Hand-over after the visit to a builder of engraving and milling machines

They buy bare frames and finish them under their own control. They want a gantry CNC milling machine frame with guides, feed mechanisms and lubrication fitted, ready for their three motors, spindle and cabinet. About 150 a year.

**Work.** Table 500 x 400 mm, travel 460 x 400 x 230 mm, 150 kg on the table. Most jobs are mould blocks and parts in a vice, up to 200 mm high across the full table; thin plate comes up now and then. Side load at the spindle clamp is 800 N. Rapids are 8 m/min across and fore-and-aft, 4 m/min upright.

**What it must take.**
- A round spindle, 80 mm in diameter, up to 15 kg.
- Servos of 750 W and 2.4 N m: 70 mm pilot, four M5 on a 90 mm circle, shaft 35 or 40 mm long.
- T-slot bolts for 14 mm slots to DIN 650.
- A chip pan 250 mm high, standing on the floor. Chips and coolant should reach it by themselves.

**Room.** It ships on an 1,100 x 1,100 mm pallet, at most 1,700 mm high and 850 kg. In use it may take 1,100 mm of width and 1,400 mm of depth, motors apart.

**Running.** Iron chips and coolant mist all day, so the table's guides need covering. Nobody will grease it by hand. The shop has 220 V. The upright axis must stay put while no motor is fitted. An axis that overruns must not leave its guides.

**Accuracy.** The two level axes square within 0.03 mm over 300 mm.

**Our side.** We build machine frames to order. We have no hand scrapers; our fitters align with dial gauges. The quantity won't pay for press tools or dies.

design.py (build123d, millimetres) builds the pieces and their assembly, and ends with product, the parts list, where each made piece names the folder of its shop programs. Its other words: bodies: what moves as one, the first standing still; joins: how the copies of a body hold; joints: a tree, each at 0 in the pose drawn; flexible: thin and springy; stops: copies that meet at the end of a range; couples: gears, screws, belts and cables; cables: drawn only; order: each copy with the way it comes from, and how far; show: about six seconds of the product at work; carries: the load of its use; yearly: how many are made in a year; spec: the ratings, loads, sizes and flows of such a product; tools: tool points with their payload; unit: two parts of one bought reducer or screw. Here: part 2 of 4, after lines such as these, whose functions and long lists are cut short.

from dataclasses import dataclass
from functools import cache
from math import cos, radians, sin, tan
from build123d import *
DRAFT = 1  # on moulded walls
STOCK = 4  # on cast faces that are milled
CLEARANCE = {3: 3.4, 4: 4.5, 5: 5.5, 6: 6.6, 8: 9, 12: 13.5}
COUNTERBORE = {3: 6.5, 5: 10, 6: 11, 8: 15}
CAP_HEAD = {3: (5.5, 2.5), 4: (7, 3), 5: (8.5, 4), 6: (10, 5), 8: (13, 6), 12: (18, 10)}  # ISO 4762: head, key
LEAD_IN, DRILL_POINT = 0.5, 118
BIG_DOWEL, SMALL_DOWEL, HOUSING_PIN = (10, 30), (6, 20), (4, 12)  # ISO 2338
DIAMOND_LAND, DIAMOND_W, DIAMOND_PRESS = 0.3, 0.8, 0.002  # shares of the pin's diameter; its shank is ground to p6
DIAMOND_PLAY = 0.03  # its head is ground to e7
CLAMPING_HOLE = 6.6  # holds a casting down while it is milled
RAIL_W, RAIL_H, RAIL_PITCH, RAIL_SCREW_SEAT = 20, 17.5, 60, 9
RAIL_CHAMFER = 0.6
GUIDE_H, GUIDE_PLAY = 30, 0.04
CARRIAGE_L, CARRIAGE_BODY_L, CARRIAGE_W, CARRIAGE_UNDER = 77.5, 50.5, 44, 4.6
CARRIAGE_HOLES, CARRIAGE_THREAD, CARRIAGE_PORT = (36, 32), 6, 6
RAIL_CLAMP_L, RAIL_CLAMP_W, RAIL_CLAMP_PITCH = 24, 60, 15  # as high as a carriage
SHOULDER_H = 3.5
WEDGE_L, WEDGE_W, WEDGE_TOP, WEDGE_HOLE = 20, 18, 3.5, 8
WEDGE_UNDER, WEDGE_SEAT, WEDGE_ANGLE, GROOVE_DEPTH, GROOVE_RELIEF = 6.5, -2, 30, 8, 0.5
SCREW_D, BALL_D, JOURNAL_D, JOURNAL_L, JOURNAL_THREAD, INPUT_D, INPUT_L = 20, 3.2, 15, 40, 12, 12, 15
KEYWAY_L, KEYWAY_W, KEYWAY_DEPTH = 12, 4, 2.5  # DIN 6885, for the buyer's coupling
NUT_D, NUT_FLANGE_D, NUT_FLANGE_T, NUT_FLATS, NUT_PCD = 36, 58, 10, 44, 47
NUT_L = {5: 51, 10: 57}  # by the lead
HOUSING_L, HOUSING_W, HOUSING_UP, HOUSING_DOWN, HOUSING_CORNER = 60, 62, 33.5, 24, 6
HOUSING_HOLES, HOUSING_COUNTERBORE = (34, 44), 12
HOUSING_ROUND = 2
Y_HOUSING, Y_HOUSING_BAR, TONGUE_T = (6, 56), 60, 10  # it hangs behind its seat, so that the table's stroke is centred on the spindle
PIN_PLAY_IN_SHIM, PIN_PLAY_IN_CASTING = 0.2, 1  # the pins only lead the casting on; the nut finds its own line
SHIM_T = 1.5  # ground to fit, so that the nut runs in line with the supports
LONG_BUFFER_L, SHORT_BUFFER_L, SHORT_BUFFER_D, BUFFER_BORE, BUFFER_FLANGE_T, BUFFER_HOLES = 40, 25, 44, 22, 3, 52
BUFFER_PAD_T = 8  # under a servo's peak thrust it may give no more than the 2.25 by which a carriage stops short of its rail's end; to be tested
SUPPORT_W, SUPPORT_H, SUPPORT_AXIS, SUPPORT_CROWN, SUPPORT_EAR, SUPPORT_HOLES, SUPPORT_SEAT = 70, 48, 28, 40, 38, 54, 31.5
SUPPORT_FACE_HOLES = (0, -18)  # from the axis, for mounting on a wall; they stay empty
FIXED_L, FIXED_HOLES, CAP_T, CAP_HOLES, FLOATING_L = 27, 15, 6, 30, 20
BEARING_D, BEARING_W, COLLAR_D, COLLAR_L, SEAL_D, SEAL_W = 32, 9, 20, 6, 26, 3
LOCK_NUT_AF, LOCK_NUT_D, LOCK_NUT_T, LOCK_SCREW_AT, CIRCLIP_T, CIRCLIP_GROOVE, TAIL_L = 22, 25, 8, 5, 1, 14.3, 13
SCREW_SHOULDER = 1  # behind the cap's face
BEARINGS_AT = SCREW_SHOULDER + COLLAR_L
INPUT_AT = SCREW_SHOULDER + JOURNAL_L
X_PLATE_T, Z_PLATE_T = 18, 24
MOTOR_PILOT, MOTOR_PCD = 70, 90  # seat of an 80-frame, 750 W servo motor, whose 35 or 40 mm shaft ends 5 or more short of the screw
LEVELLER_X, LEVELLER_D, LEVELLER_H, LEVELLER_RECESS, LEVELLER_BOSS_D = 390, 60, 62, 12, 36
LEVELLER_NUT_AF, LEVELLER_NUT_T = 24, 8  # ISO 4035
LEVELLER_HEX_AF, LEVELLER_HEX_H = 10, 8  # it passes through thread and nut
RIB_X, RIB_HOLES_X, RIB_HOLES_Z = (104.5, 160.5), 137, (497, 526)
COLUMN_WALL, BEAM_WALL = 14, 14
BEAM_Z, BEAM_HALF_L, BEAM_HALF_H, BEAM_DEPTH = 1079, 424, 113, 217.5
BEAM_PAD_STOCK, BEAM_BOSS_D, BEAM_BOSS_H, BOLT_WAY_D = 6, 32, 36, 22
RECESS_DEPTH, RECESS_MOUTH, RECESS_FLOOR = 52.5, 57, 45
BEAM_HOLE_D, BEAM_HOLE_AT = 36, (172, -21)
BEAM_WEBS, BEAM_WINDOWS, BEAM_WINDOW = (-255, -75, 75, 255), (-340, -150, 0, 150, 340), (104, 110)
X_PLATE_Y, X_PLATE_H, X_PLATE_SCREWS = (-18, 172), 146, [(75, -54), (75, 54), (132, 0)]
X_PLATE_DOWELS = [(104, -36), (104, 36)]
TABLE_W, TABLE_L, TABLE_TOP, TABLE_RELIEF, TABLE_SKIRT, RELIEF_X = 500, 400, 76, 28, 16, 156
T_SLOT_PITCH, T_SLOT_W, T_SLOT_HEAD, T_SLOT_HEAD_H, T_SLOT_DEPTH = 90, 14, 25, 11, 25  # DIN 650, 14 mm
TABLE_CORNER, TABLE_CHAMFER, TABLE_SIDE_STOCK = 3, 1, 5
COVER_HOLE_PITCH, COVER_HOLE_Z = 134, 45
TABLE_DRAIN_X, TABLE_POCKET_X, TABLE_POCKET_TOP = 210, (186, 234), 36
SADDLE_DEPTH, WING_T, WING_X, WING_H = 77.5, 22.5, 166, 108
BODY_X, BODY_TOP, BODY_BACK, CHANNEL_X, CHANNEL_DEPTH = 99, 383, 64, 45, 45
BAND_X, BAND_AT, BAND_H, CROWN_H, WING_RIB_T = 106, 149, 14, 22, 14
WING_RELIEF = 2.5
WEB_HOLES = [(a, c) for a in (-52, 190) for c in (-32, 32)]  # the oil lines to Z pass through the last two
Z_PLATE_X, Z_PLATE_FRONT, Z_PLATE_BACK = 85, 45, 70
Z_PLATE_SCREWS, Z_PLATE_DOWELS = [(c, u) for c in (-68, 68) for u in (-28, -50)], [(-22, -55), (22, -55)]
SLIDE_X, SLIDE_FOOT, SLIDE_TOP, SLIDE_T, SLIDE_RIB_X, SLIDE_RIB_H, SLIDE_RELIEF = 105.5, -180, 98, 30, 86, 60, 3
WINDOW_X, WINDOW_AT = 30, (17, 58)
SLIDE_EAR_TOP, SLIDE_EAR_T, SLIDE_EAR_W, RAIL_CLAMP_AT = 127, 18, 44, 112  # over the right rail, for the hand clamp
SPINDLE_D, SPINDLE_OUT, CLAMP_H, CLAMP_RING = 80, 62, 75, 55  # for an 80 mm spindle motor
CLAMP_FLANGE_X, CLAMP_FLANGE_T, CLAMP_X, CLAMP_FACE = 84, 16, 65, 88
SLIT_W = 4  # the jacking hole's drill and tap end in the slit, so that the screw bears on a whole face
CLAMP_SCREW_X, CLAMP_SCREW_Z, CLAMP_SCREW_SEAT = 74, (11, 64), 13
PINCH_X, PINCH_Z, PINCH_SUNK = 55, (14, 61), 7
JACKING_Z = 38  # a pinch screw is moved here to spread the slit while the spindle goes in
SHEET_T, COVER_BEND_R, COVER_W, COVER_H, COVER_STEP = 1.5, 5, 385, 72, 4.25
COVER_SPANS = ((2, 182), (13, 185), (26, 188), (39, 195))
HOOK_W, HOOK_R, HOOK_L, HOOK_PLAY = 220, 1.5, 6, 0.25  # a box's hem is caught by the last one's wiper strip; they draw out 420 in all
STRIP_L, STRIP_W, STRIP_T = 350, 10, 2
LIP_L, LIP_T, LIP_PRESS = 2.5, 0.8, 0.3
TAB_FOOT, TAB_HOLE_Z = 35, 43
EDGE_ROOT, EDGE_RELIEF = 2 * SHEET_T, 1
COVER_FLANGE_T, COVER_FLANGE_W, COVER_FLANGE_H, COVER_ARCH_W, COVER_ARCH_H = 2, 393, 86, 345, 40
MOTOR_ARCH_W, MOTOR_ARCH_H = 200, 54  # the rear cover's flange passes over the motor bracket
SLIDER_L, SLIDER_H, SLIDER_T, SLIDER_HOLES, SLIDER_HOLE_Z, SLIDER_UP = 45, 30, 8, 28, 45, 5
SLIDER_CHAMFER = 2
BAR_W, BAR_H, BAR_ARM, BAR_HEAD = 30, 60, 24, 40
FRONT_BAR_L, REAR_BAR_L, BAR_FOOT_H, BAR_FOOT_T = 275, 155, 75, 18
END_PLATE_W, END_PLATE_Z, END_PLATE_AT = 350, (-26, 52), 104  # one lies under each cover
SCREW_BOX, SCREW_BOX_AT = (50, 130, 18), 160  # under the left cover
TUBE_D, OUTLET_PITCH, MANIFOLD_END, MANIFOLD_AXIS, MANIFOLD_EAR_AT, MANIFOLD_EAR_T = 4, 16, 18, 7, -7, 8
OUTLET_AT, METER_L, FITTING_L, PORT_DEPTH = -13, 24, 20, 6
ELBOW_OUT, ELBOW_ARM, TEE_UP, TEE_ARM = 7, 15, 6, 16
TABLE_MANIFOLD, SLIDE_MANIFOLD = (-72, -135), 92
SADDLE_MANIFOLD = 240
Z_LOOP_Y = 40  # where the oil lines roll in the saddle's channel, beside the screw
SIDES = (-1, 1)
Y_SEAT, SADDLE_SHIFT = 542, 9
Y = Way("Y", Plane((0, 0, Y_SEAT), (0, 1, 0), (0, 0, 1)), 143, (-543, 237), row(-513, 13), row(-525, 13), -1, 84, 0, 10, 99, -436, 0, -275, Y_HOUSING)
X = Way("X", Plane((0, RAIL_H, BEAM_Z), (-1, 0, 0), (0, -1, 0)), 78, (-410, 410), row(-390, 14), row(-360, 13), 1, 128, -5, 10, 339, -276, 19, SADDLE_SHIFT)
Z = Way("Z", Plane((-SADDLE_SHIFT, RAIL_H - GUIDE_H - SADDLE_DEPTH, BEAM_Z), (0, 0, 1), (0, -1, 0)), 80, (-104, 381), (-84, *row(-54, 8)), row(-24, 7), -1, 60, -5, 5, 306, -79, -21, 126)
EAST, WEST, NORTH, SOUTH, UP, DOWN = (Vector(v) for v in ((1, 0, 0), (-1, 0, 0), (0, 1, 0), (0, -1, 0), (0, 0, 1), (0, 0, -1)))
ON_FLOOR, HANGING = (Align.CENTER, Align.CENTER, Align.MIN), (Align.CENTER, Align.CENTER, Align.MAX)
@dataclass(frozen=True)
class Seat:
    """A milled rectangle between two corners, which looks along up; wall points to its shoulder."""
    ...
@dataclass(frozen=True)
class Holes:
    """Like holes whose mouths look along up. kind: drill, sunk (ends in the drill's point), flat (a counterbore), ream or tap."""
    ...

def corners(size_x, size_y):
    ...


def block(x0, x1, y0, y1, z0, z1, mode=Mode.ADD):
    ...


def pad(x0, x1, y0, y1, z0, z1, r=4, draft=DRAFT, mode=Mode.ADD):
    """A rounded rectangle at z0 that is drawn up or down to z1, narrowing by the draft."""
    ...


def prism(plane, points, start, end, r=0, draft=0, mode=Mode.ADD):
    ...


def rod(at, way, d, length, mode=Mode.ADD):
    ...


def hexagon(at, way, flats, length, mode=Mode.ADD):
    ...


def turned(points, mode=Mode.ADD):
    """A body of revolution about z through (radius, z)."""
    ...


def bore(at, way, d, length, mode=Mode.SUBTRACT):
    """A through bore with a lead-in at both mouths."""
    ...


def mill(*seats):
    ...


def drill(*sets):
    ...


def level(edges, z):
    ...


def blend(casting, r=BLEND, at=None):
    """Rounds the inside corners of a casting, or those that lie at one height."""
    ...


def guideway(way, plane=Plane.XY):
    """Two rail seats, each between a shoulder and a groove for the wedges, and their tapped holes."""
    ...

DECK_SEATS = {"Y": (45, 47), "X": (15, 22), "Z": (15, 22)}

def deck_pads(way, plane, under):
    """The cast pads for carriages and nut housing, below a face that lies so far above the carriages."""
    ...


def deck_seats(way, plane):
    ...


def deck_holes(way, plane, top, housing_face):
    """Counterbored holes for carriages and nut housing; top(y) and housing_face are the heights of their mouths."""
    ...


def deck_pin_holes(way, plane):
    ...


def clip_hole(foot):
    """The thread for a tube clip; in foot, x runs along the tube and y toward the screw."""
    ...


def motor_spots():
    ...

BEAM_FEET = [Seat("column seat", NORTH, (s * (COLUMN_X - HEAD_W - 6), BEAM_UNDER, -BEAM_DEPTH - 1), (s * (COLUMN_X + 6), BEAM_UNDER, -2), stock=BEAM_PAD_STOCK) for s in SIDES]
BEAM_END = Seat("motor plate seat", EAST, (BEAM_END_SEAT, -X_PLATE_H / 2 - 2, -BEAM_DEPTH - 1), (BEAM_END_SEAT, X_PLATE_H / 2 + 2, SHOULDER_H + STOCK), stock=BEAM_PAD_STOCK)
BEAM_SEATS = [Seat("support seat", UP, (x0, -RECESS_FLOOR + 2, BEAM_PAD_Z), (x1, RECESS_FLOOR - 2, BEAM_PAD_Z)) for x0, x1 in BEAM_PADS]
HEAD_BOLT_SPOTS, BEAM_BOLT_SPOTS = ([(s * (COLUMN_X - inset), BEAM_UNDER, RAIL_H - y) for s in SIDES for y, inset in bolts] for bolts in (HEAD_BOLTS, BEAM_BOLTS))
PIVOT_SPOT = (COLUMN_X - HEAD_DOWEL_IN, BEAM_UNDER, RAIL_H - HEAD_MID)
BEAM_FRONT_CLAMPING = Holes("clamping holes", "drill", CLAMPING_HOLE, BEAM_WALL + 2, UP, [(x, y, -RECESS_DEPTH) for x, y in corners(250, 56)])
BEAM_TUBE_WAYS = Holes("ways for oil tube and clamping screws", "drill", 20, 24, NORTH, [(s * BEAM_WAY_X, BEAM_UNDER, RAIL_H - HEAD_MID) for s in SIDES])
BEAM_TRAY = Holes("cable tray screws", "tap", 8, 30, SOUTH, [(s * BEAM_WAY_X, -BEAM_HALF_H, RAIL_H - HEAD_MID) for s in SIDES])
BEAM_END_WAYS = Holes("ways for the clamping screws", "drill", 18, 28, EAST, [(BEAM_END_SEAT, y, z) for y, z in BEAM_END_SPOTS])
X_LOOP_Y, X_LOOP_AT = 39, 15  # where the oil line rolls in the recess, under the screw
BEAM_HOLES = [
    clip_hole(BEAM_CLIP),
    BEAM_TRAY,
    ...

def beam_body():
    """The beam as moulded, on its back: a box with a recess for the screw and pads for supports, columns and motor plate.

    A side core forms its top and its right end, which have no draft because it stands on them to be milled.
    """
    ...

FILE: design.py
@cache
def beam_core():
    """Five cells, each with a window in the back wall."""
    high, back, floor, end = BEAM_HALF_H - BEAM_WALL, BEAM_WALL - BEAM_DEPTH, -RECESS_DEPTH - BEAM_WALL, BEAM_HALF_L - 18
    half = [(high, back), (high, -34), (RECESS_MOUTH + 11, -34), (RECESS_FLOOR + 12, floor)]
    starts, ends = [-end, *[x + 6 for x in BEAM_WEBS]], [*[x - 6 for x in BEAM_WEBS], end]
    with BuildPart() as inside:
        for x0, x1 in zip(starts, ends):
            prism(Plane.YZ, half + [(-y, z) for y, z in half[::-1]], x0, x1, r=8)
        fillet([e for e in inside.edges() if abs(e.tangent_at().X) < 0.1], 4)
        prism(Plane.YZ, [(y, (back + floor) / 2 + z) for y, z in corners(130, 90)], BEAM_WEBS[0] - 10, BEAM_WEBS[-1] + 10, r=25)
        for x in BEAM_WINDOWS:
            pad(x - BEAM_WINDOW[0] / 2, x + BEAM_WINDOW[0] / 2, -BEAM_WINDOW[1] / 2, BEAM_WINDOW[1] / 2, back + 5, -BEAM_DEPTH - 10, r=25, draft=0)
        rod((*BEAM_HOLE_AT, floor - 5), UP, BEAM_HOLE_D, BEAM_WALL + 15)
        for spot in (*HEAD_BOLT_SPOTS, *BEAM_BOLT_SPOTS, PIVOT_SPOT):
            rod(spot, SOUTH, BEAM_BOSS_D, BEAM_BOSS_H, Mode.SUBTRACT)
        for spot in BEAM_TRAY.spots:
            rod(spot, NORTH, 36, 26, Mode.SUBTRACT)
    return inside.part


def make_beam():
    with BuildPart() as beam:
        add(beam_body())
        add(beam_core(), mode=Mode.SUBTRACT)
        mill(*BEAM_FEET, BEAM_END, *BEAM_SEATS)
        guideway(X)
        drill(BEAM_FRONT_CLAMPING, BEAM_TUBE_WAYS, BEAM_END_WAYS, *BEAM_HOLES)
    return beam.part


# ================================================================ table: on the carriages' tops, under its middle
TABLE_DECK = Plane((0, 0, 0), (0, 1, 0), (0, 0, 1))
T_SLOTS = [T_SLOT_PITCH * (k - 1.5) for k in range(4)]
TABLE_FACE = Seat("top", UP, (-TABLE_W / 2 - 7, -TABLE_L / 2 - 7, TABLE_TOP), (TABLE_W / 2 + 7, TABLE_L / 2 + 7, TABLE_TOP))
TABLE_CLIP = Plane((22, -160, TABLE_RELIEF), NORTH, DOWN)
TABLE_DRAIN_SPOTS = [(x, y, TABLE_TOP) for x, y in corners(2 * TABLE_DRAIN_X, 2 * T_SLOTS[-1])]  # they also hold it on the mill
TABLE_DRAINS = [Holes("slot drains", "drill", CLAMPING_HOLE, TABLE_TOP - TABLE_POCKET_TOP + 2, UP, TABLE_DRAIN_SPOTS), Holes("drain mouths", "sunk", 13.5, T_SLOT_DEPTH + 5, UP, TABLE_DRAIN_SPOTS)]
TABLE_DECK_HOLES = deck_holes(Y, TABLE_DECK, lambda y: TABLE_TOP, TABLE_TOP)
TABLE_MANIFOLD_HOLES = Holes("manifold screws", "tap", 5, 10, DOWN, [(TABLE_MANIFOLD[0] + x, TABLE_MANIFOLD[1] + MANIFOLD_EAR_AT, TABLE_RELIEF) for x in Y.manifold_ears])
TABLE_COVER_HOLES = [Holes("way cover screws", "tap", 6, 12, NORTH * s, [(COVER_HOLE_PITCH * (k - 1.5), s * TABLE_L / 2, COVER_HOLE_Z) for k in range(4)]) for s in SIDES]


@cache
def table_body():
    x, y = TABLE_W / 2 + TABLE_SIDE_STOCK, TABLE_L / 2 + TABLE_SIDE_STOCK
    with BuildPart() as table:
        pad(-x, x, -y, y, TABLE_TOP + STOCK, TABLE_SKIRT, r=6)
        prism(Plane.XZ, [(-RELIEF_X - 6, TABLE_SKIRT), (RELIEF_X + 6, TABLE_SKIRT), (RELIEF_X, TABLE_RELIEF), (-RELIEF_X, TABLE_RELIEF)], -y, y, mode=Mode.SUBTRACT)
        for s in SIDES:
            for y0, y1 in ((-184, -68), (-52, 52), (68, 184)):
                pad(s * TABLE_POCKET_X[0], s * TABLE_POCKET_X[1], y0, y1, TABLE_SKIRT, TABLE_POCKET_TOP, r=10, draft=5, mode=Mode.SUBTRACT)
        deck_pads(Y, TABLE_DECK, TABLE_RELIEF)
        blend(table)
    return table.part


def make_table():
    with BuildPart() as table:
        add(table_body())
        pad(-TABLE_W / 2, TABLE_W / 2, -TABLE_L / 2, TABLE_L / 2, -20, TABLE_TOP, r=TABLE_CORNER, draft=0, mode=Mode.INTERSECT)
        chamfer(level(table.edges(), TABLE_TOP), TABLE_CHAMFER)
        mill(*deck_seats(Y, TABLE_DECK))
        floor = TABLE_TOP - T_SLOT_DEPTH
        for y in T_SLOTS:
            block(-TABLE_W, TABLE_W, y - T_SLOT_W / 2, y + T_SLOT_W / 2, floor, TABLE_TOP, Mode.SUBTRACT)
            block(-TABLE_W, TABLE_W, y - T_SLOT_HEAD / 2, y + T_SLOT_HEAD / 2, floor, floor + T_SLOT_HEAD_H, Mode.SUBTRACT)
        drill(*TABLE_DRAINS, *TABLE_DECK_HOLES, deck_pin_holes(Y, TABLE_DECK), TABLE_MANIFOLD_HOLES, *TABLE_COVER_HOLES, clip_hole(TABLE_CLIP))
    return table.part


# ================================================================ saddle, in the plane of the Z axis: x up, y to the left, z forward
SADDLE_DECK = Plane((0, 0, -SADDLE_DEPTH), (0, 1, 0), (0, 0, 1))
WING_FACE = WING_T - SADDLE_DEPTH
SADDLE_PAD_Z = Z.screw_z - SUPPORT_AXIS
SADDLE_PADS = ((Z.fixed, Z.fixed + CAP_T + FIXED_L + 6), (2 - WING_H, Z.floating + 4))
SADDLE_SEATS = [Seat("support seat", UP, (x0 - 1, -SUPPORT_W / 2 - 3, SADDLE_PAD_Z), (x1 + 1, SUPPORT_W / 2 + 3, SADDLE_PAD_Z)) for x0, x1 in SADDLE_PADS]
SADDLE_END = Seat("motor plate seat", EAST, (BODY_TOP, -BAND_X - 3, -BODY_BACK - 8), (BODY_TOP, BAND_X + 3, SHOULDER_H + STOCK), stock=STOCK + 1)
SADDLE_WAYS = Holes("clamping holes", "drill", CLAMPING_HOLE, SADDLE_DEPTH - CHANNEL_DEPTH, UP, [(x, y, -CHANNEL_DEPTH) for x, y in WEB_HOLES])
WING_BACK = WING_RELIEF - SADDLE_DEPTH
SADDLE_CLIP = Plane((-X_LOOP_Y, X_LOOP_AT, WING_BACK), SOUTH, DOWN)
SADDLE_DECK_HOLES = deck_holes(X, SADDLE_DECK, lambda y: WING_T, SADDLE_DEPTH - CHANNEL_DEPTH)
SADDLE_HOLES = [
    Holes("manifold screws", "tap", 5, 10, DOWN, [(SADDLE_MANIFOLD + MANIFOLD_EAR_AT, y, -BODY_BACK) for y in X.manifold_ears]),
    Holes("motor plate screws", "tap", 8, 17, EAST, [(BODY_TOP, y, z) for y, z in Z_PLATE_SCREWS]),
    Holes("motor plate dowels", "ream", SMALL_DOWEL[0], SMALL_DOWEL[1] / 2, EAST, [(BODY_TOP, y, z) for y, z in Z_PLATE_DOWELS]),
    clip_hole(SADDLE_CLIP),
]


@cache
def saddle_body():
    """The saddle as moulded: two wings for the X carriages, and the upright channel that carries the Z rails."""
    top, front = BODY_TOP + STOCK + 1, SHOULDER_H + STOCK
    with BuildPart() as saddle:
        pad(-WING_H, top, -BODY_X, BODY_X, WING_FACE, front, r=3)
        pad(0, top, -BODY_X, BODY_X, WING_FACE, -BODY_BACK, r=3)
        pad(-WING_H - 3, WING_H + 1, -WING_X, WING_X, WING_FACE, WING_BACK, r=3)
        blend(saddle, 2, WING_FACE)
        for x0, x1, back in ((BAND_AT - BAND_H / 2, BAND_AT + BAND_H / 2, BODY_BACK - 2), (BODY_TOP - CROWN_H, top, Z_PLATE_BACK)):
            pad(x0, x1, -BAND_X, BAND_X, WING_FACE, -2, r=3)
            pad(x0, x1, -BAND_X, BAND_X, WING_FACE, -back, r=3)
        with BuildPart() as rib:
            pad(-WING_RIB_T / 2, WING_RIB_T / 2, -WING_X + 2, WING_X - 2, WING_FACE, -6, r=3, draft=2)
            prism(Plane.YZ, [(-WING_X, WING_FACE), (WING_X, WING_FACE), (WING_X, WING_FACE + 2), (BODY_X, -6), (-BODY_X, -6), (-WING_X, WING_FACE + 2)], -WING_RIB_T, WING_RIB_T, mode=Mode.INTERSECT)
        pad(-48, -30, -BAND_X + 2, BAND_X - 2, WING_FACE, -12, r=3)
        with BuildSketch(Plane.YZ) as channel:
            Polygon((2 - CHANNEL_X, -CHANNEL_DEPTH), (CHANNEL_X - 2, -CHANNEL_DEPTH), (CHANNEL_X, front), (-CHANNEL_X, front), align=None)
            fillet(channel.vertices().group_by(Axis.Y)[0], 2)
        extrude(amount=top + 10, both=True, mode=Mode.SUBTRACT)
        for x0, x1 in SADDLE_PADS:
            pad(x0, x1, -SUPPORT_W / 2 - 2, SUPPORT_W / 2 + 2, -CHANNEL_DEPTH - 1, SADDLE_PAD_Z + STOCK, r=3, draft=2)
        deck_pads(X, SADDLE_DECK, 3)
        for z in (-CHANNEL_DEPTH, WING_BACK):
            blend(saddle, 2, z)
    return saddle.part


def make_saddle():
    with BuildPart() as saddle:
        add(saddle_body())
        mill(*deck_seats(X, SADDLE_DECK), *SADDLE_SEATS, SADDLE_END)
        guideway(Z)
        drill(SADDLE_WAYS, *SADDLE_DECK_HOLES, deck_pin_holes(X, SADDLE_DECK), *SADDLE_HOLES)
    return saddle.part


# ================================================================ slide, on the Z carriages: x up, y to the left, z forward
SLIDE_RIB_TOPS = [Seat("rib top", UP, (SLIDE_FOOT - 1, s * (SLIDE_RIB_X - 6), SLIDE_RIB_H), (SLIDE_TOP + 1, s * (SLIDE_X + 1), SLIDE_RIB_H), stock=3) for s in SIDES]
SLIDE_DECK_HOLES = deck_holes(Z, Plane.XY, lambda y: SLIDE_RIB_H if abs(y) > SLIDE_RIB_X else SLIDE_T, SLIDE_T)
SLIDE_CLIPS = [Plane((-64, s * Z_LOOP_Y, SLIDE_RELIEF), EAST * s, DOWN) for s in SIDES]
SLIDE_CLAMP_HOLES = Holes("clamp screws", "tap", 8, SLIDE_T, UP, [(SLIDE_FOOT + z, s * CLAMP_SCREW_X, SLIDE_T) for s in SIDES for z in CLAMP_SCREW_Z])
SLIDE_MANIFOLD_HOLES = Holes("manifold screws", "tap", 5, SLIDE_T - 1, UP, [(SLIDE_MANIFOLD + MANIFOLD_EAR_AT, y, SLIDE_T) for y in Z.manifold_ears])
SLIDE_EAR_Y = (-Z.rail_y - SLIDE_EAR_W / 2, -Z.rail_y + SLIDE_EAR_W / 2)
SLIDE_EAR_SEAT = Seat("rail clamp seat", DOWN, (SLIDE_TOP - 4, SLIDE_EAR_Y[0] - 1, 0), (SLIDE_EAR_TOP + 1, SLIDE_EAR_Y[1] + 1, 0))
RAIL_CLAMP_SPOTS = [(RAIL_CLAMP_AT + x, y - Z.rail_y) for x, y in corners(RAIL_CLAMP_PITCH, RAIL_CLAMP_PITCH)]
SLIDE_EAR_HOLES = [
    Holes("rail clamp screws", "drill", CLEARANCE[5], SLIDE_EAR_T + 1, UP, [(x, y, SLIDE_EAR_T) for x, y in RAIL_CLAMP_SPOTS]),
    Holes("rail clamp screw heads", "flat", COUNTERBORE[5], SLIDE_EAR_T - DECK_SEATS["Z"][0], UP, [(x, y, SLIDE_EAR_T) for x, y in RAIL_CLAMP_SPOTS]),
]


@cache
def slide_body():
    with BuildPart() as slide:
        pad(SLIDE_FOOT, SLIDE_TOP, -SLIDE_X, SLIDE_X, SLIDE_RELIEF, SLIDE_RIB_H + 3, r=3)
        inner = SLIDE_RIB_X - 3
        prism(Plane.YZ, [(2 - inner, SLIDE_T + 3), (inner - 2, SLIDE_T + 3), (inner, SLIDE_RIB_H + 4), (-inner, SLIDE_RIB_H + 4)], SLIDE_FOOT - 1, SLIDE_TOP + 1, mode=Mode.SUBTRACT)
        pad(WINDOW_AT[0] - 1, WINDOW_AT[1] + 1, -WINDOW_X - 1, WINDOW_X + 1, SLIDE_T + 3, SLIDE_RELIEF, r=6, draft=2, mode=Mode.SUBTRACT)
        deck_pads(Z, Plane.XY, SLIDE_RELIEF)
        blend(slide, 2.5)
        for z in (SLIDE_EAR_T, -STOCK):
            pad(SLIDE_TOP - 2, SLIDE_EAR_TOP, *SLIDE_EAR_Y, SLIDE_RELIEF, z, r=1.5)
    return slide.part


def make_slide():
    with BuildPart() as slide:
        add(slide_body())
        mill(*deck_seats(Z, Plane.XY), SLIDE_EAR_SEAT, *SLIDE_RIB_TOPS)
        block(SLIDE_FOOT - 1, SLIDE_TOP + 1, -SLIDE_RIB_X, SLIDE_RIB_X, SLIDE_T, SLIDE_RIB_H + 1, Mode.SUBTRACT)
        drill(*SLIDE_DECK_HOLES, deck_pin_holes(Z, Plane.XY), SLIDE_CLAMP_HOLES, SLIDE_MANIFOLD_HOLES, *map(clip_hole, SLIDE_CLIPS), *SLIDE_EAR_HOLES)
    return slide.part


# ================================================================ spindle clamp: under the middle of its back, the bore toward -y
CLAMP_BACK = Seat("back", NORTH, (-CLAMP_FLANGE_X - 1, 0, -4), (CLAMP_FLANGE_X + 1, 0, CLAMP_H + 4), stock=STOCK)
CLAMP_ENDS = [Seat("end face", up, (-CLAMP_FLANGE_X - 1, -SPINDLE_OUT - CLAMP_RING - 1, z), (CLAMP_FLANGE_X + 1, STOCK, z), stock=3) for up, z in ((UP, CLAMP_H), (DOWN, 0))]
CLAMP_FLANGE_SEATS = [Seat("flange", SOUTH, (s * (CLAMP_X + 1), -CLAMP_SCREW_SEAT, -1), (s * (CLAMP_FLANGE_X + 1), -CLAMP_SCREW_SEAT, CLAMP_H + 1), WEST * s, 3) for s in SIDES]
JAW_T = CLAMP_FACE - SPINDLE_OUT - SLIT_W / 2
CLAMP_HOLES = [
    Holes("flange screws", "drill", CLEARANCE[8], CLAMP_SCREW_SEAT + 1, NORTH, [(s * CLAMP_SCREW_X, 0, z) for s in SIDES for z in CLAMP_SCREW_Z]),
    Holes("pinch threads", "tap", 6, JAW_T + 20, SOUTH, [(PINCH_X, -CLAMP_FACE, z) for z in PINCH_Z]),
    Holes("pinch screws", "drill", CLEARANCE[6], JAW_T, SOUTH, [(PINCH_X, -CLAMP_FACE, z) for z in PINCH_Z]),
    Holes("pinch screw heads", "flat", COUNTERBORE[6], PINCH_SUNK, SOUTH, [(PINCH_X, -CLAMP_FACE, z) for z in PINCH_Z]),
    Holes("jacking screw", "tap", 6, JAW_T + SLIT_W / 2, SOUTH, [(PINCH_X, -CLAMP_FACE, JACKING_Z)], run_out=0),
    Holes("jacking screw's shank", "drill", CLEARANCE[6], PINCH_SUNK, SOUTH, [(PINCH_X, -CLAMP_FACE, JACKING_Z)]),
]


@cache
def clamp_body():
    with BuildPart() as clamp:
        pad(-CLAMP_FLANGE_X, CLAMP_FLANGE_X, -CLAMP_FLANGE_T, STOCK, -3, CLAMP_H + 3, r=3)
        pad(-CLAMP_X, CLAMP_X, -CLAMP_FACE, 0, -3, CLAMP_H + 3, r=3)
        with Locations((0, -SPINDLE_OUT, -3)):
            Cone(CLAMP_RING, CLAMP_RING - (CLAMP_H + 6) * tan(radians(DRAFT)), CLAMP_H + 6, align=ON_FLOOR)
        blend(clamp)
    return clamp.part


def make_spindle_clamp():
    with BuildPart() as clamp:
        add(clamp_body())
        mill(CLAMP_BACK, *CLAMP_ENDS, *CLAMP_FLANGE_SEATS)
        bore((0, -SPINDLE_OUT, 0), UP, SPINDLE_D, CLAMP_H)
        block(0, CLAMP_FLANGE_X, -SPINDLE_OUT - SLIT_W / 2, -SPINDLE_OUT + SLIT_W / 2, 0, CLAMP_H, Mode.SUBTRACT)
        drill(*CLAMP_HOLES)
    return clamp.part


# ================================================================ motor plates: on the screw's axis, the motor's side up
PLATE_CORNER, PLATE_SCREW_SEAT = 3, 10


@dataclass(frozen=True)
class Plate:
    x: tuple
    y: tuple
    t: float
    screws: list
    dowels: list

    @property
    def outer_holes(self):
        spots = [(x, y, self.t) for x, y in self.screws]
        return [
            Holes("fixing screws", "drill", CLEARANCE[8], self.t + 0.5, UP, spots),
            Holes("fixing screw heads", "flat", COUNTERBORE[8], self.t - PLATE_SCREW_SEAT, UP, spots),
            Holes("motor screws", "tap", 5, 13, UP, [(x, y, self.t) for x, y in motor_spots()]),
        ]

    @property
    def inner_holes(self):
        return Holes("dowels", "ream", SMALL_DOWEL[0], SMALL_DOWEL[1] / 2 + 1, DOWN, [(x, y, 0) for x, y in self.dowels])


X_SCREW_Y = RAIL_H - X.screw_z
X_PLATE = Plate(tuple(y - X_SCREW_Y for y in X_PLATE_Y), (-X_PLATE_H / 2, X_PLATE_H / 2), X_PLATE_T, *[[(y - X_SCREW_Y, down) for y, down in spots] for spots in (X_PLATE_SCREWS, X_PLATE_DOWELS)])
Z_PLATE = Plate((-Z_PLATE_X, Z_PLATE_X), (-Z_PLATE_BACK - Z.screw_z, Z_PLATE_FRONT - Z.screw_z), Z_PLATE_T, *[[(y, z - Z.screw_z) for y, z in spots] for spots in (Z_PLATE_SCREWS, Z_PLATE_DOWELS)])


def motor_plate(plate):
    with BuildPart() as part:
        pad(*plate.x, *plate.y, 0, plate.t, r=PLATE_CORNER, draft=0)
        chamfer(level(part.edges(), 0) + level(part.edges(), plate.t), LEAD_IN)
        bore((0, 0, 0), UP, MOTOR_PILOT, plate.t)
        drill(*plate.outer_holes, plate.inner_holes)
    return part.part


def make_x_motor_plate():
    return motor_plate(X_PLATE)


def make_z_motor_plate():
    return motor_plate(Z_PLATE)


# ================================================================ nut housing: z along the screw from the flange's face, y toward the moving casting
NUT_SPOTS = [(NUT_PCD / 2 * cos(radians(a)), NUT_PCD / 2 * sin(radians(a))) for a in (-45, 0, 45, 135, 180, 225)]
HOUSING_OUTLINE = [
    (-HOUSING_W / 2, HOUSING_UP), (HOUSING_W / 2, HOUSING_UP), (HOUSING_W / 2, HOUSING_CORNER - HOUSING_DOWN),
    (HOUSING_W / 2 - HOUSING_CORNER, -HOUSING_DOWN), (HOUSING_CORNER - HOUSING_W / 2, -HOUSING_DOWN), (-HOUSING_W / 2, HOUSING_CORNER - HOUSING_DOWN),
]
HOUSING_FLANGE_HOLES = Holes("flange screws", "tap", 6, 12, UP, [(x, y, 0) for x, y in NUT_SPOTS])
SHIM_OUTLINE = corners(HOUSING_L, HOUSING_W)
SHIM_HOLES = [(x, y, CLEARANCE[6]) for x, y in corners(*HOUSING_HOLES)] + [(0, s * HOUSING_HOLES[1] / 2, HOUSING_PIN[0] + PIN_PLAY_IN_SHIM) for s in SIDES]
Y_HOUSING_L, Y_HOUSING_DOWN, TONGUE_TIP = Y_HOUSING[1] - Y_HOUSING[0], 26, Y_HOUSING[1] + HOUSING_L / 2
TONGUE_UNDER = HOUSING_UP - TONGUE_T
TONGUE = Seat("tongue", SOUTH, (-Y_HOUSING_BAR / 2 - 1, TONGUE_UNDER, -TONGUE_TIP - 1), (Y_HOUSING_BAR / 2 + 1, TONGUE_UNDER, -Y_HOUSING_L), UP, TONGUE_UNDER + Y_HOUSING_DOWN)


def housing_seat_holes(way):
    middle = -way.housing[1]
    return [
        Holes("housing screws", "tap", 6, 12, NORTH, [(across, HOUSING_UP, middle + along) for along, across in corners(*HOUSING_HOLES)]),
        Holes("pins", "ream", HOUSING_PIN[0], HOUSING_PIN[1] / 2, NORTH, [(s * HOUSING_HOLES[1] / 2, HOUSING_UP, middle) for s in SIDES]),
    ]


def housing_back_holes(length):
    return Holes("buffer screws", "tap", 4, 7, DOWN, [(s * BUFFER_HOLES / 2, 0, -length) for s in SIDES])


def make_nut_housing():
    with BuildPart() as housing:
        prism(Plane.XY, HOUSING_OUTLINE, -HOUSING_L, 0, r=HOUSING_ROUND)
        bore((0, 0, 0), DOWN, NUT_D, HOUSING_L)
        drill(HOUSING_FLANGE_HOLES, *housing_seat_holes(X), housing_back_holes(HOUSING_L))
    return housing.part


def make_y_nut_housing():
    """Its tongue reaches forward to the screws in the table's middle land, and passes over the floating support."""
    with BuildPart() as housing:
        block(-Y_HOUSING_BAR / 2, Y_HOUSING_BAR / 2, -Y_HOUSING_DOWN, HOUSING_UP, -TONGUE_TIP, 0)
        mill(TONGUE)
        rod((0, 0, 0), DOWN, NUT_D, Y_HOUSING_L, Mode.SUBTRACT)
        Cone(NUT_D / 2, NUT_D / 2 + LEAD_IN, LEAD_IN, align=HANGING, mode=Mode.SUBTRACT)
        drill(HOUSING_FLANGE_HOLES, *housing_seat_holes(Y), housing_back_holes(Y_HOUSING_L))
    return housing.part


def make_housing_shim():
    """It is ground to the gap under a straightedge across the carriages, and hangs on the housing's pins while the casting goes on."""
    with BuildPart() as shim:
        prism(Plane.XY, SHIM_OUTLINE, 0, SHIM_T, r=HOUSING_ROUND)
        for x, y, d in SHIM_HOLES:
            rod((x, y, 0), UP, d, SHIM_T, Mode.SUBTRACT)
    return shim.part


# ================================================================ rail wedge: on its screw, level with the rail seat, the rail toward -y
WEDGE_HOLES = [
    Holes("screw", "drill", CLEARANCE[5], WEDGE_TOP + WEDGE_UNDER + 0.5, UP, [(0, 0, WEDGE_TOP)]),
    Holes("screw head", "flat", 9.5, WEDGE_TOP - WEDGE_SEAT, UP, [(0, 0, WEDGE_TOP)]),
]


def make_rail_wedge():
    back, heel = WEDGE_W - WEDGE_HOLE, WEDGE_UNDER * tan(radians(WEDGE_ANGLE))
    with BuildPart() as wedge:
        prism(Plane.YZ, [(-WEDGE_HOLE, -WEDGE_UNDER), (back - heel, -WEDGE_UNDER), (back, 0), (back, WEDGE_TOP), (-WEDGE_HOLE, WEDGE_TOP)], -WEDGE_L / 2, WEDGE_L / 2)
        drill(*WEDGE_HOLES)
    return wedge.part


# ================================================================ telescopic way covers: x along their stroke from the flange, on the tray's floor
SLIDER_SPOTS = [(s * Y.rail_y + t * SLIDER_HOLES / 2, SLIDER_HOLE_Z) for s in SIDES for t in SIDES]
TAB_SPOTS = [(s * Y.rail_y, TAB_HOLE_Z) for s in SIDES]
LAST_BOX = len(COVER_SPANS) - 1


def cover_size(k):
    """Outer width and height of the k-th box, from the largest."""
    return COVER_W - 2 * k * COVER_STEP, COVER_H - k * (2 * SHEET_T + 2 * HOOK_R + HOOK_PLAY)


def cover_body_span(k):
    (x0, x1), edge = COVER_SPANS[k], EDGE_ROOT + EDGE_RELIEF
    return x0 + (edge if k else 0), x1 - (edge if k == LAST_BOX else 0)


def hook(x, height):
    """A hem that leaves the roof at x toward the flange, and folds back over it."""
    r = HOOK_R + SHEET_T
    with BuildSketch(Plane.XZ) as section:
        with Locations((x + HOOK_L, height + HOOK_R)):
            SlotCenterToCenter(2 * HOOK_L, 2 * r)
            SlotCenterToCenter(2 * HOOK_L, 2 * HOOK_R, mode=Mode.SUBTRACT)
            Rectangle(HOOK_L + 2 * r, 4 * r, align=(Align.MAX, Align.CENTER), mode=Mode.INTERSECT)
    extrude(section.sketch, HOOK_W / 2, both=True)


def tabs(x, height, out, spots, m):
    """Two tabs over the rails, folded down so that their outer faces stand at x."""
    with BuildSketch(*[Plane.XZ.offset(s * Y.rail_y) for s in SIDES]) as section:
        with Locations((x - out * height, 0)):
            RectangleRounded(2 * height, 2 * height, EDGE_ROOT)
            RectangleRounded(2 * (height - SHEET_T), 2 * (height - SHEET_T), EDGE_ROOT - SHEET_T, mode=Mode.SUBTRACT)
        with Locations((x, TAB_FOOT)):
            Rectangle(4 * EDGE_ROOT, height, align=(Align.CENTER, Align.MIN), mode=Mode.INTERSECT)
    extrude(section.sketch, SLIDER_L / 2, both=True)
    drill(Holes("screws", "drill", CLEARANCE[m], SHEET_T, EAST * out, [(x, y, z) for y, z in spots]))


def cover_box(k):
    (width, height), (x0, x1), (start, end), r = cover_size(k), COVER_SPANS[k], cover_body_span(k), COVER_BEND_R
    with BuildPart() as box:
        with BuildSketch(Plane.YZ.offset(start)):
            RectangleRounded(width, 2 * height, r + SHEET_T)
            RectangleRounded(width - 2 * SHEET_T, 2 * (height - SHEET_T), r, mode=Mode.SUBTRACT)
            Rectangle(width, height, align=(Align.CENTER, Align.MIN), mode=Mode.INTERSECT)
        extrude(amount=end - start)
        if k:
            hook(x0 + EDGE_ROOT, height)
            tabs(x0, height, -1, SLIDER_SPOTS, 4)
        if k == LAST_BOX:
            tabs(x1, height, 1, TAB_SPOTS, 6)  # for the end plate
    return box.part


def make_outer_cover():
    return cover_box(0)


def make_middle_cover():
    return cover_box(1)


def make_inner_cover():
    return cover_box(2)


def make_end_cover():
    return cover_box(LAST_BOX)


STRIP_OUTLINE = corners(STRIP_W, STRIP_L)


def make_wiper_strip():
    """Under the far edge of a roof, it backs the wiper and catches the next box's hem."""
    with BuildPart() as strip:
        prism(Plane.XY, STRIP_OUTLINE, 0, STRIP_T)
    return strip.part


def box_outline(k, x, inset):
    """The k-th box's outside at x, drawn in by inset, and its mirror image below the floor."""
    width, height = cover_size(k)
    with BuildSketch(Plane.YZ.offset(x), mode=Mode.PRIVATE) as outline:
        RectangleRounded(width - 2 * inset, 2 * (height - inset), COVER_BEND_R + SHEET_T - inset)
    return outline.sketch

def wiper(k):
    """It fills the gap to the next box over roof and sides and slides on it, with a lip that presses on it."""
    edge, roof = COVER_SPANS[k][1], cover_size(k)[1] - SHEET_T
    with BuildPart() as seal:
        extrude(box_outline(k, edge, SHEET_T), -STRIP_W)
        loft([box_outline(k, edge, SHEET_T), box_outline(k + 1, edge + LIP_L, LIP_PRESS - LIP_T)])
        extrude(box_outline(k + 1, edge, 0), -STRIP_W, mode=Mode.SUBTRACT)
        loft([box_outline(k + 1, edge, 0), box_outline(k + 1, edge + LIP_L, LIP_PRESS)], mode=Mode.SUBTRACT)
        block(edge - STRIP_W, edge, -STRIP_L / 2, STRIP_L / 2, roof - STRIP_T, roof, Mode.SUBTRACT)
        block(0, edge + LIP_L, -COVER_W, COVER_W, 1, COVER_H, Mode.INTERSECT)
    return seal.part


COVER_FLANGE_R = 3
HALF_FLANGE = [
    (COVER_FLANGE_W / 2, COVER_FLANGE_H), (COVER_FLANGE_W / 2, 0), (COVER_ARCH_W / 2, 0),
    (COVER_ARCH_W / 2, COVER_ARCH_H), (MOTOR_ARCH_W / 2, COVER_ARCH_H), (MOTOR_ARCH_W / 2, MOTOR_ARCH_H),
]
COVER_FLANGE_OUTLINE = [(-COVER_FLANGE_W / 2, COVER_FLANGE_H), *HALF_FLANGE, *[(-x, y) for x, y in HALF_FLANGE[:0:-1]]]
# With its sliders on the rails, the flange's holes meet those in the table's end.
SLIDER_SOLE = SLIDER_HOLE_Z + SLIDER_UP - SLIDER_H
COVER_FIXING_SPOTS = [(s * COVER_HOLE_PITCH / 2, SLIDER_SOLE + GUIDE_H - RAIL_H + COVER_HOLE_Z) for s in SIDES]


def make_cover_flange():
    with BuildPart() as flange:
        prism(Plane.XY, COVER_FLANGE_OUTLINE, 0, COVER_FLANGE_T, r=COVER_FLANGE_R)
        for spots, m in ((SLIDER_SPOTS, 4), (COVER_FIXING_SPOTS, 6)):
            drill(Holes("screws", "drill", CLEARANCE[m], COVER_FLANGE_T, UP, [(x, y, COVER_FLANGE_T) for x, y in spots]))
    return flange.part


# The end plate stands on the outer ends of a pair of guides, closes the cover and holds its last box.
GUIDE_HOLES_Z = [z - Y_SEAT - RAIL_H for z in RIB_HOLES_Z]
END_PLATE_OUTLINE = [(x, sum(END_PLATE_Z) / 2 + z) for x, z in corners(END_PLATE_W, END_PLATE_Z[1] - END_PLATE_Z[0])]
END_PLATE_HOLES = [(x, z, CLEARANCE[6]) for x, z in TAB_SPOTS] + [(s * RIB_HOLES_X, SLIDER_SOLE + GUIDE_HOLES_Z[1], CLEARANCE[8]) for s in SIDES]


def make_cover_end_plate():
    with BuildPart() as plate:
        prism(Plane.XY, END_PLATE_OUTLINE, 0, COVER_FLANGE_T, r=COVER_FLANGE_R)
        for x, y, d in END_PLATE_HOLES:
            rod((x, y, 0), UP, d, COVER_FLANGE_T, Mode.SUBTRACT)
    return plate.part


SLIDER_THREADS = Holes("screws", "tap", 4, SLIDER_T + 1.5, DOWN, [(s * SLIDER_HOLES / 2, 0, 0) for s in SIDES])
SLIDER_DOWN = SLIDER_UP - SLIDER_H
SLIDER_SECTION = [
    (SLIDER_UP, 0), (SLIDER_UP, SLIDER_T), (SLIDER_DOWN + SLIDER_CHAMFER, SLIDER_T),
    (SLIDER_DOWN, SLIDER_T - SLIDER_CHAMFER), (SLIDER_DOWN, SLIDER_CHAMFER), (SLIDER_DOWN + SLIDER_CHAMFER, 0),
]


def make_cover_slider():
    with BuildPart() as slider:
        prism(Plane.YZ, SLIDER_SECTION, -SLIDER_L / 2, SLIDER_L / 2)
        drill(SLIDER_THREADS)
    return slider.part


def bar_seats(length):
    """The underside of a guide's head, and that of its arm in two halves, one toward each shoulder."""
    x, foot = BAR_W / 2 + 1, length - BAR_FOOT_T
    middle, deep = (BAR_HEAD + foot) / 2, BAR_FOOT_H - BAR_ARM
    return [
        Seat("head", DOWN, (-x, -1, -BAR_H), (x, BAR_HEAD + 1, -BAR_H), stock=BAR_FOOT_H - BAR_H),
        Seat("arm", DOWN, (-x, BAR_HEAD, -BAR_ARM), (x, middle, -BAR_ARM), SOUTH, deep),
        Seat("arm", DOWN, (-x, middle, -BAR_ARM), (x, foot, -BAR_ARM), NORTH, deep),
    ]


def bar_holes(length):
    return [
        Holes("end plate screw", "tap", 8, 16, SOUTH, [(0, 0, GUIDE_HOLES_Z[1])]),
        Holes("foot screws", "drill", CLEARANCE[8], BAR_FOOT_T + 1, NORTH, [(0, length, z) for z in GUIDE_HOLES_Z]),
    ]


def cover_guide(length):
    """Once its foot is bolted to the end of a rail rib, it carries a cover on past the rail, flush with the rail's top."""
    with BuildPart() as bar:
        block(-BAR_W / 2, BAR_W / 2, 0, length, -BAR_FOOT_H, 0)
        mill(*bar_seats(length))
        drill(*bar_holes(length))
    return bar.part


def make_cover_guide():
    return cover_guide(FRONT_BAR_L)


def make_rear_cover_guide():
    return cover_guide(REAR_BAR_L)


# ================================================================ bought: guides
def rail_section(play=0):
    w, h = RAIL_W / 2 + play, RAIL_H + play
    half = [(w - RAIL_CHAMFER, 0), (w, RAIL_CHAMFER), (w, 5.5 + play), (w - 3, 8.5 + play), (w - 3, 11 - play), (w, 14 - play), (w, h - 1.5), (w - 1.5, h)]
    return half + [(-y, z) for y, z in half[::-1]]


def make_rail(way):
    with BuildPart() as rail:
        prism(Plane.YZ, rail_section(), *way.rail_ends)
        spots = [(x, 0, RAIL_H) for x in way.rail_holes]
        drill(Holes("screws", "drill", 6, RAIL_H, UP, spots), Holes("heads", "flat", 9.5, RAIL_H - RAIL_SCREW_SEAT, UP, spots))
    return rail.part


def make_carriage():
    with BuildPart() as carriage:
        block(-CARRIAGE_BODY_L / 2, CARRIAGE_BODY_L / 2, -CARRIAGE_W / 2, CARRIAGE_W / 2, CARRIAGE_UNDER, GUIDE_H)
        chamfer(carriage.edges().filter_by(Axis.X), 0.8)
        prism(Plane.YZ, [(y, (GUIDE_H + CARRIAGE_UNDER) / 2 + z) for y, z in corners(CARRIAGE_W - 2, GUIDE_H - CARRIAGE_UNDER - 1.6)], -CARRIAGE_L / 2, CARRIAGE_L / 2, r=2)
        prism(Plane.YZ, rail_section(GUIDE_PLAY), -CARRIAGE_L, CARRIAGE_L, mode=Mode.SUBTRACT)
        drill(Holes("threads", "drill", 5, CARRIAGE_THREAD + 1, UP, [(x, y, GUIDE_H) for x, y in corners(*CARRIAGE_HOLES)]))
        rod((CARRIAGE_L / 2, 0, GUIDE_H - CARRIAGE_PORT), WEST, 6, PORT_DEPTH + 2, Mode.SUBTRACT)
    return carriage.part


def make_rail_clamp():
    """Its lever, toward -y, draws two jaws onto the rail's flanks; it is drawn loosened."""
    side, axis = -RAIL_CLAMP_W / 2, 17
    with BuildPart() as clamp:
        block(-RAIL_CLAMP_L / 2, RAIL_CLAMP_L / 2, side, -side, CARRIAGE_UNDER, GUIDE_H)
        rod((0, side + 1, axis), SOUTH, 14, 14)
        rod((0, side - 8, axis), EAST, 9, 45)
        prism(Plane.YZ, rail_section(GUIDE_PLAY), -RAIL_CLAMP_L, RAIL_CLAMP_L, mode=Mode.SUBTRACT)
        drill(Holes("threads", "drill", 5, CARRIAGE_THREAD + 1, UP, [(x, y, GUIDE_H) for x, y in corners(RAIL_CLAMP_PITCH, RAIL_CLAMP_PITCH)]))
    return clamp.part


# ================================================================ bought: ball screws and supports, z along the screw toward the motor, y toward the moving casting
def screw_tail(way):
    """The shoulder of the floating bearing, from the fixed support's face."""
    return way.floating - FLOATING_L / 2 - way.fixed


def make_ball_screw(way):
    tail, r, journal = screw_tail(way), SCREW_D / 2, JOURNAL_D / 2
    groove = tail - BEARING_W
    with BuildPart() as turn:
        with BuildSketch(Plane.XZ):
            with Locations((r + 0.2, 0)):
                Circle(BALL_D / 2)
        sweep(path=Edge.make_helix(way.lead, way.lead, r + 0.2), is_frenet=True)
    with BuildPart() as screw:
        turned([
            (0, tail - TAIL_L), (journal - LEAD_IN, tail - TAIL_L), (journal, tail - TAIL_L + LEAD_IN), (journal, groove - CIRCLIP_T - 0.1),
            (CIRCLIP_GROOVE / 2, groove - CIRCLIP_T - 0.1), (CIRCLIP_GROOVE / 2, groove), (journal, groove), (journal, tail), (r, tail),
            (r, SCREW_SHOULDER), (journal, SCREW_SHOULDER), (journal, INPUT_AT - LEAD_IN), (journal - LEAD_IN, INPUT_AT), (INPUT_D / 2, INPUT_AT),
            (INPUT_D / 2, INPUT_AT + INPUT_L - LEAD_IN), (INPUT_D / 2 - LEAD_IN, INPUT_AT + INPUT_L), (0, INPUT_AT + INPUT_L),
        ])
        with Locations(*[Pos(0, 0, tail + 4 + k * way.lead) * Rot(0, 0, 30) for k in range(int((-tail - 6) / way.lead))]):
            add(turn.part, mode=Mode.SUBTRACT)
        with BuildSketch(Plane((0, KEYWAY_DEPTH - INPUT_D / 2, INPUT_AT + INPUT_L / 2), UP, SOUTH)):
            SlotOverall(KEYWAY_L, KEYWAY_W)
        extrude(amount=KEYWAY_DEPTH, mode=Mode.SUBTRACT)
    return screw.part


def nut_flange(thickness):
    rod((0, 0, 0), UP, NUT_FLANGE_D, thickness)
    block(-NUT_FLANGE_D, NUT_FLANGE_D, -NUT_FLATS / 2, NUT_FLATS / 2, 0, thickness, Mode.INTERSECT)
    drill(Holes("screws", "drill", CLEARANCE[6], thickness, UP, [(x, y, thickness) for x, y in NUT_SPOTS]))


def make_ball_nut(way):
    length = NUT_L[way.lead]
    with BuildPart() as nut:
        nut_flange(NUT_FLANGE_T)
        Cylinder(NUT_D / 2 - 0.02, length - NUT_FLANGE_T, align=HANGING)
        chamfer(nut.edges().sort_by(Axis.Z)[0], LEAD_IN)
        Cylinder(SCREW_D / 2 + GUIDE_PLAY, 2 * length, mode=Mode.SUBTRACT)
        rod((0, NUT_FLATS / 2, NUT_FLANGE_T / 2), SOUTH, 6, PORT_DEPTH + 2, Mode.SUBTRACT)
    return nut.part


def make_long_buffer_flange():
    with BuildPart() as flange:
        nut_flange(BUFFER_FLANGE_T)
        rod((0, 0, 0), UP, NUT_D, LONG_BUFFER_L - BUFFER_PAD_T)
        rod((0, 0, 0), UP, BUFFER_BORE, LONG_BUFFER_L, Mode.SUBTRACT)
    return flange.part


def make_short_buffer_flange():
    with BuildPart() as flange:
        prism(Plane.XY, corners(BUFFER_HOLES + 9, SHORT_BUFFER_D + 2), 0, BUFFER_FLANGE_T, r=10)
        rod((0, 0, 0), UP, SHORT_BUFFER_D, SHORT_BUFFER_L - BUFFER_PAD_T)
        rod((0, 0, 0), UP, BUFFER_BORE, SHORT_BUFFER_L, Mode.SUBTRACT)
        drill(Holes("screws", "drill", CLEARANCE[4], BUFFER_FLANGE_T, UP, [(s * BUFFER_HOLES / 2, 0, BUFFER_FLANGE_T) for s in SIDES]))
    return flange.part


def ring(outside, inside, length):
    with BuildPart() as part:
        Cylinder(outside / 2, length, align=ON_FLOOR)
        Cylinder(inside / 2, length, align=ON_FLOOR, mode=Mode.SUBTRACT)
    return part.part


def support_block(z0, z1, holes):
    half = [(SUPPORT_W / 2, -SUPPORT_AXIS), (SUPPORT_W / 2, SUPPORT_EAR - SUPPORT_AXIS), (SUPPORT_CROWN / 2, SUPPORT_EAR - SUPPORT_AXIS), (SUPPORT_CROWN / 2, SUPPORT_H - SUPPORT_AXIS)]
    prism(Plane.XY, half + [(-x, y) for x, y in half[::-1]], z0, z1, r=1)
    spots = [(s * SUPPORT_HOLES / 2, SUPPORT_EAR - SUPPORT_AXIS, (z0 + z1) / 2 + z) for s in SIDES for z in holes]
    drill(Holes("screws", "drill", CLEARANCE[6], SUPPORT_EAR, NORTH, spots), Holes("heads", "flat", COUNTERBORE[6], SUPPORT_EAR - SUPPORT_SEAT, NORTH, spots))
    drill(Holes("face holes", "drill", CLEARANCE[5], z1 - z0, UP, [(s * SUPPORT_HOLES / 2, y, z1) for s in SIDES for y in SUPPORT_FACE_HOLES]))


def make_fixed_support():
    with BuildPart() as support:
        support_block(CAP_T, CAP_T + FIXED_L, (-FIXED_HOLES / 2, FIXED_HOLES / 2))
        rod((0, 0, 0), UP, BEARING_D, BEARINGS_AT + 2 * BEARING_W, Mode.SUBTRACT)
        rod((0, 0, 0), UP, SEAL_D, CAP_T + FIXED_L, Mode.SUBTRACT)
        drill(Holes("cap screws", "drill", 3, 10, DOWN, [(x, y, CAP_T) for x, y in corners(CAP_HOLES, CAP_HOLES)]))
    return support.part


CAP_SCREW_SEAT = 3.3


def make_support_cap():
    with BuildPart() as cap:
        pad(-SUPPORT_CROWN / 2, SUPPORT_CROWN / 2, -SUPPORT_CROWN / 2, SUPPORT_CROWN / 2, 0, CAP_T, r=2, draft=0)
        rod((0, 0, 0), UP, BEARING_D - 0.05, BEARINGS_AT)
        rod((0, 0, 0), UP, SEAL_D, BEARINGS_AT, Mode.SUBTRACT)
        spots = [(x, y, 0) for x, y in corners(CAP_HOLES, CAP_HOLES)]
        drill(Holes("screws", "drill", CLEARANCE[3], CAP_T, DOWN, spots), Holes("heads", "flat", 6, CAP_SCREW_SEAT, DOWN, spots))
    return cap.part


def make_floating_support():
    with BuildPart() as support:
        support_block(-FLOATING_L, 0, (0,))
        bore((0, 0, 0), DOWN, BEARING_D + GUIDE_PLAY, FLOATING_L)
    return support.part


def make_lock_nut():
    with BuildPart() as nut:
        Box(LOCK_NUT_AF, LOCK_NUT_AF, LOCK_NUT_T, align=ON_FLOOR)
        Cylinder(LOCK_NUT_D / 2, LOCK_NUT_T, align=ON_FLOOR, mode=Mode.INTERSECT)
        Cylinder(JOURNAL_D / 2, LOCK_NUT_T, align=ON_FLOOR, mode=Mode.SUBTRACT)
        rod((0, 0, LOCK_SCREW_AT), NORTH, 3, LOCK_NUT_AF, Mode.SUBTRACT)
    return nut.part


def make_circlip():
    """DIN 471, 15 x 1."""
    with BuildPart() as clip:
        Cylinder(9.5, CIRCLIP_T, align=ON_FLOOR)
        Cylinder(CIRCLIP_GROOVE / 2, CIRCLIP_T, align=ON_FLOOR, mode=Mode.SUBTRACT)
        block(-1, 1, 0, 10, 0, CIRCLIP_T, Mode.SUBTRACT)
    return clip.part


# ================================================================ bought: fasteners
def cap_screw(m, length):
    head, key = CAP_HEAD[m]
    r, tip = m / 2, min(0.6, 0.12 * m)
    with BuildPart() as screw:
        turned([(0, -length), (r - tip, -length), (r, tip - length), (r, 0), (head / 2, 0), (head / 2, 0.9 * m), (head / 2 - 0.09 * m, m), (0, m)])
        hexagon((0, 0, m), DOWN, key, 0.55 * m, Mode.SUBTRACT)
    return screw.part


def set_screw(m, length, key):
    with BuildPart() as screw:
        tip = min(0.6, 0.12 * m)
        turned([(0, -length), (m / 2 - tip, -length), (m / 2, tip - length), (m / 2, 0), (0, 0)])
        hexagon((0, 0, 0), DOWN, key, 0.4 * m, Mode.SUBTRACT)
    return screw.part


def button_screw():
    with BuildPart() as screw:
        turned([(0, -10), (1.55, -10), (2, -9.5), (2, 0), (3.8, 0), (3.8, 0.35), (3.45, 0.9), (2.6, 1.7), (1.55, 2.2), (0, 2.2)])
        hexagon((0, 0, 2.2), DOWN, 2.5, 1.3, Mode.SUBTRACT)
    return screw.part


def dowel(d, length):
    with BuildPart() as pin:
        Cylinder(d / 2, length, align=ON_FLOOR)
        chamfer(pin.edges().filter_by(GeomType.CIRCLE), d / 10)
    return pin.part


def diamond_pin(d, length):
    """Its upper half bears only on two lands, across the line to the round dowel."""
    half = [(d / 2, -DIAMOND_LAND * d / 2), (d / 2, DIAMOND_LAND * d / 2), (0, DIAMOND_W * d / 2)]
    with BuildPart() as pin:
        prism(Plane.XY, half + [(-x, -y) for x, y in half], length / 2, length)
        add(dowel(d - DIAMOND_PLAY, length), mode=Mode.INTERSECT)
        rod((0, 0, 0), UP, d + DIAMOND_PRESS * d, length / 2)
        chamfer(level(pin.edges(), 0), LEAD_IN)
    return pin.part


def make_levelling_foot():
    """A pad on the ball end of an M16 stud, which a spanner turns by the hexagon on its top, through the pocket's mouth."""
    r, top = LEVELLER_D / 2, LEVELLER_RECESS - 2
    with BuildPart() as foot:
        turned([(0, 0), (r, 0), (r, top / 2), (r / 2, top), (8, top), (8, LEVELLER_H - 1), (7, LEVELLER_H), (0, LEVELLER_H)])
        hexagon((0, 0, LEVELLER_H), UP, LEVELLER_HEX_AF, LEVELLER_HEX_H)
    return foot.part


def make_levelling_nut():
    with BuildPart() as nut:
        hexagon((0, 0, 0), UP, LEVELLER_NUT_AF, LEVELLER_NUT_T)
        rod((0, 0, 0), UP, 16, LEVELLER_NUT_T, Mode.SUBTRACT)
    return nut.part


def make_screw_box():
    width, length, height = SCREW_BOX
    with BuildPart() as box:
        pad(-width / 2, width / 2, -length / 2, length / 2, 0, height, draft=0)
    return box.part


# ================================================================ bought: oiling
def make_manifold(way):
    """Oil manifold: x along its bore, the outlets toward -y."""
    end = way.manifold_end
    with BuildPart() as manifold:
        block(-end, end, -2, 6, 0, MANIFOLD_AXIS)
        rod((-end, 0, MANIFOLD_AXIS), EAST, 11.6, 2 * end)
        for x in way.outlets:
            rod((x, 0, MANIFOLD_AXIS), SOUTH, 11, -OUTLET_AT)
        spots = [(x, MANIFOLD_EAR_AT, MANIFOLD_EAR_T) for x in way.manifold_ears]
        for spot in spots:
            rod(spot, DOWN, 13, MANIFOLD_EAR_T)
            rod(spot, UP, 9, 10, Mode.SUBTRACT)
        drill(Holes("screws", "drill", CLEARANCE[5], MANIFOLD_EAR_T, UP, spots))
        rod((-end, 0, MANIFOLD_AXIS), EAST, 3, 2 * end, Mode.SUBTRACT)
        for s in SIDES:
            rod((s * end, 0, MANIFOLD_AXIS), WEST * s, 8, PORT_DEPTH - 1, Mode.SUBTRACT)
        for x in way.outlets:
            rod((x, OUTLET_AT, MANIFOLD_AXIS), NORTH, 8, PORT_DEPTH + 1, Mode.SUBTRACT)
            rod((x, OUTLET_AT, MANIFOLD_AXIS), NORTH, 3, -OUTLET_AT, Mode.SUBTRACT)
    return manifold.part


def tube_fitting(length, stud):
    """A brass body with a compression nut for 4 mm tube, on an M8 x 1 stud."""
    with BuildPart() as fitting:
        rod((0, 0, -stud), UP, 8, length + stud - 1)
        hexagon((0, 0, 0), UP, 10, length * 0.35)
        hexagon((0, 0, length), DOWN, 10, length * 0.45)
        rod((0, 0, -stud), UP, 2, length + stud, Mode.SUBTRACT)
    return fitting.part


def make_oil_elbow():
    """A banjo: its body stands still while the hollow screw is turned with a key, and the tube is pushed in."""
    with BuildPart() as elbow:
        rod((0, 0, 0), DOWN, 6, PORT_DEPTH)
        rod((0, 0, 0), UP, 9, ELBOW_OUT + 4.5)
        rod((0, 0, ELBOW_OUT), EAST, 6, ELBOW_ARM - 1)
        rod((ELBOW_ARM, 0, ELBOW_OUT), WEST, 8, 9)
        hexagon((0, 0, ELBOW_OUT + 4.5), DOWN, 4, 2.5, Mode.SUBTRACT)
        rod((0, 0, ELBOW_OUT), EAST, 2, ELBOW_ARM, Mode.SUBTRACT)
        rod((0, 0, ELBOW_OUT), DOWN, 2, ELBOW_OUT + PORT_DEPTH, Mode.SUBTRACT)
    return elbow.part
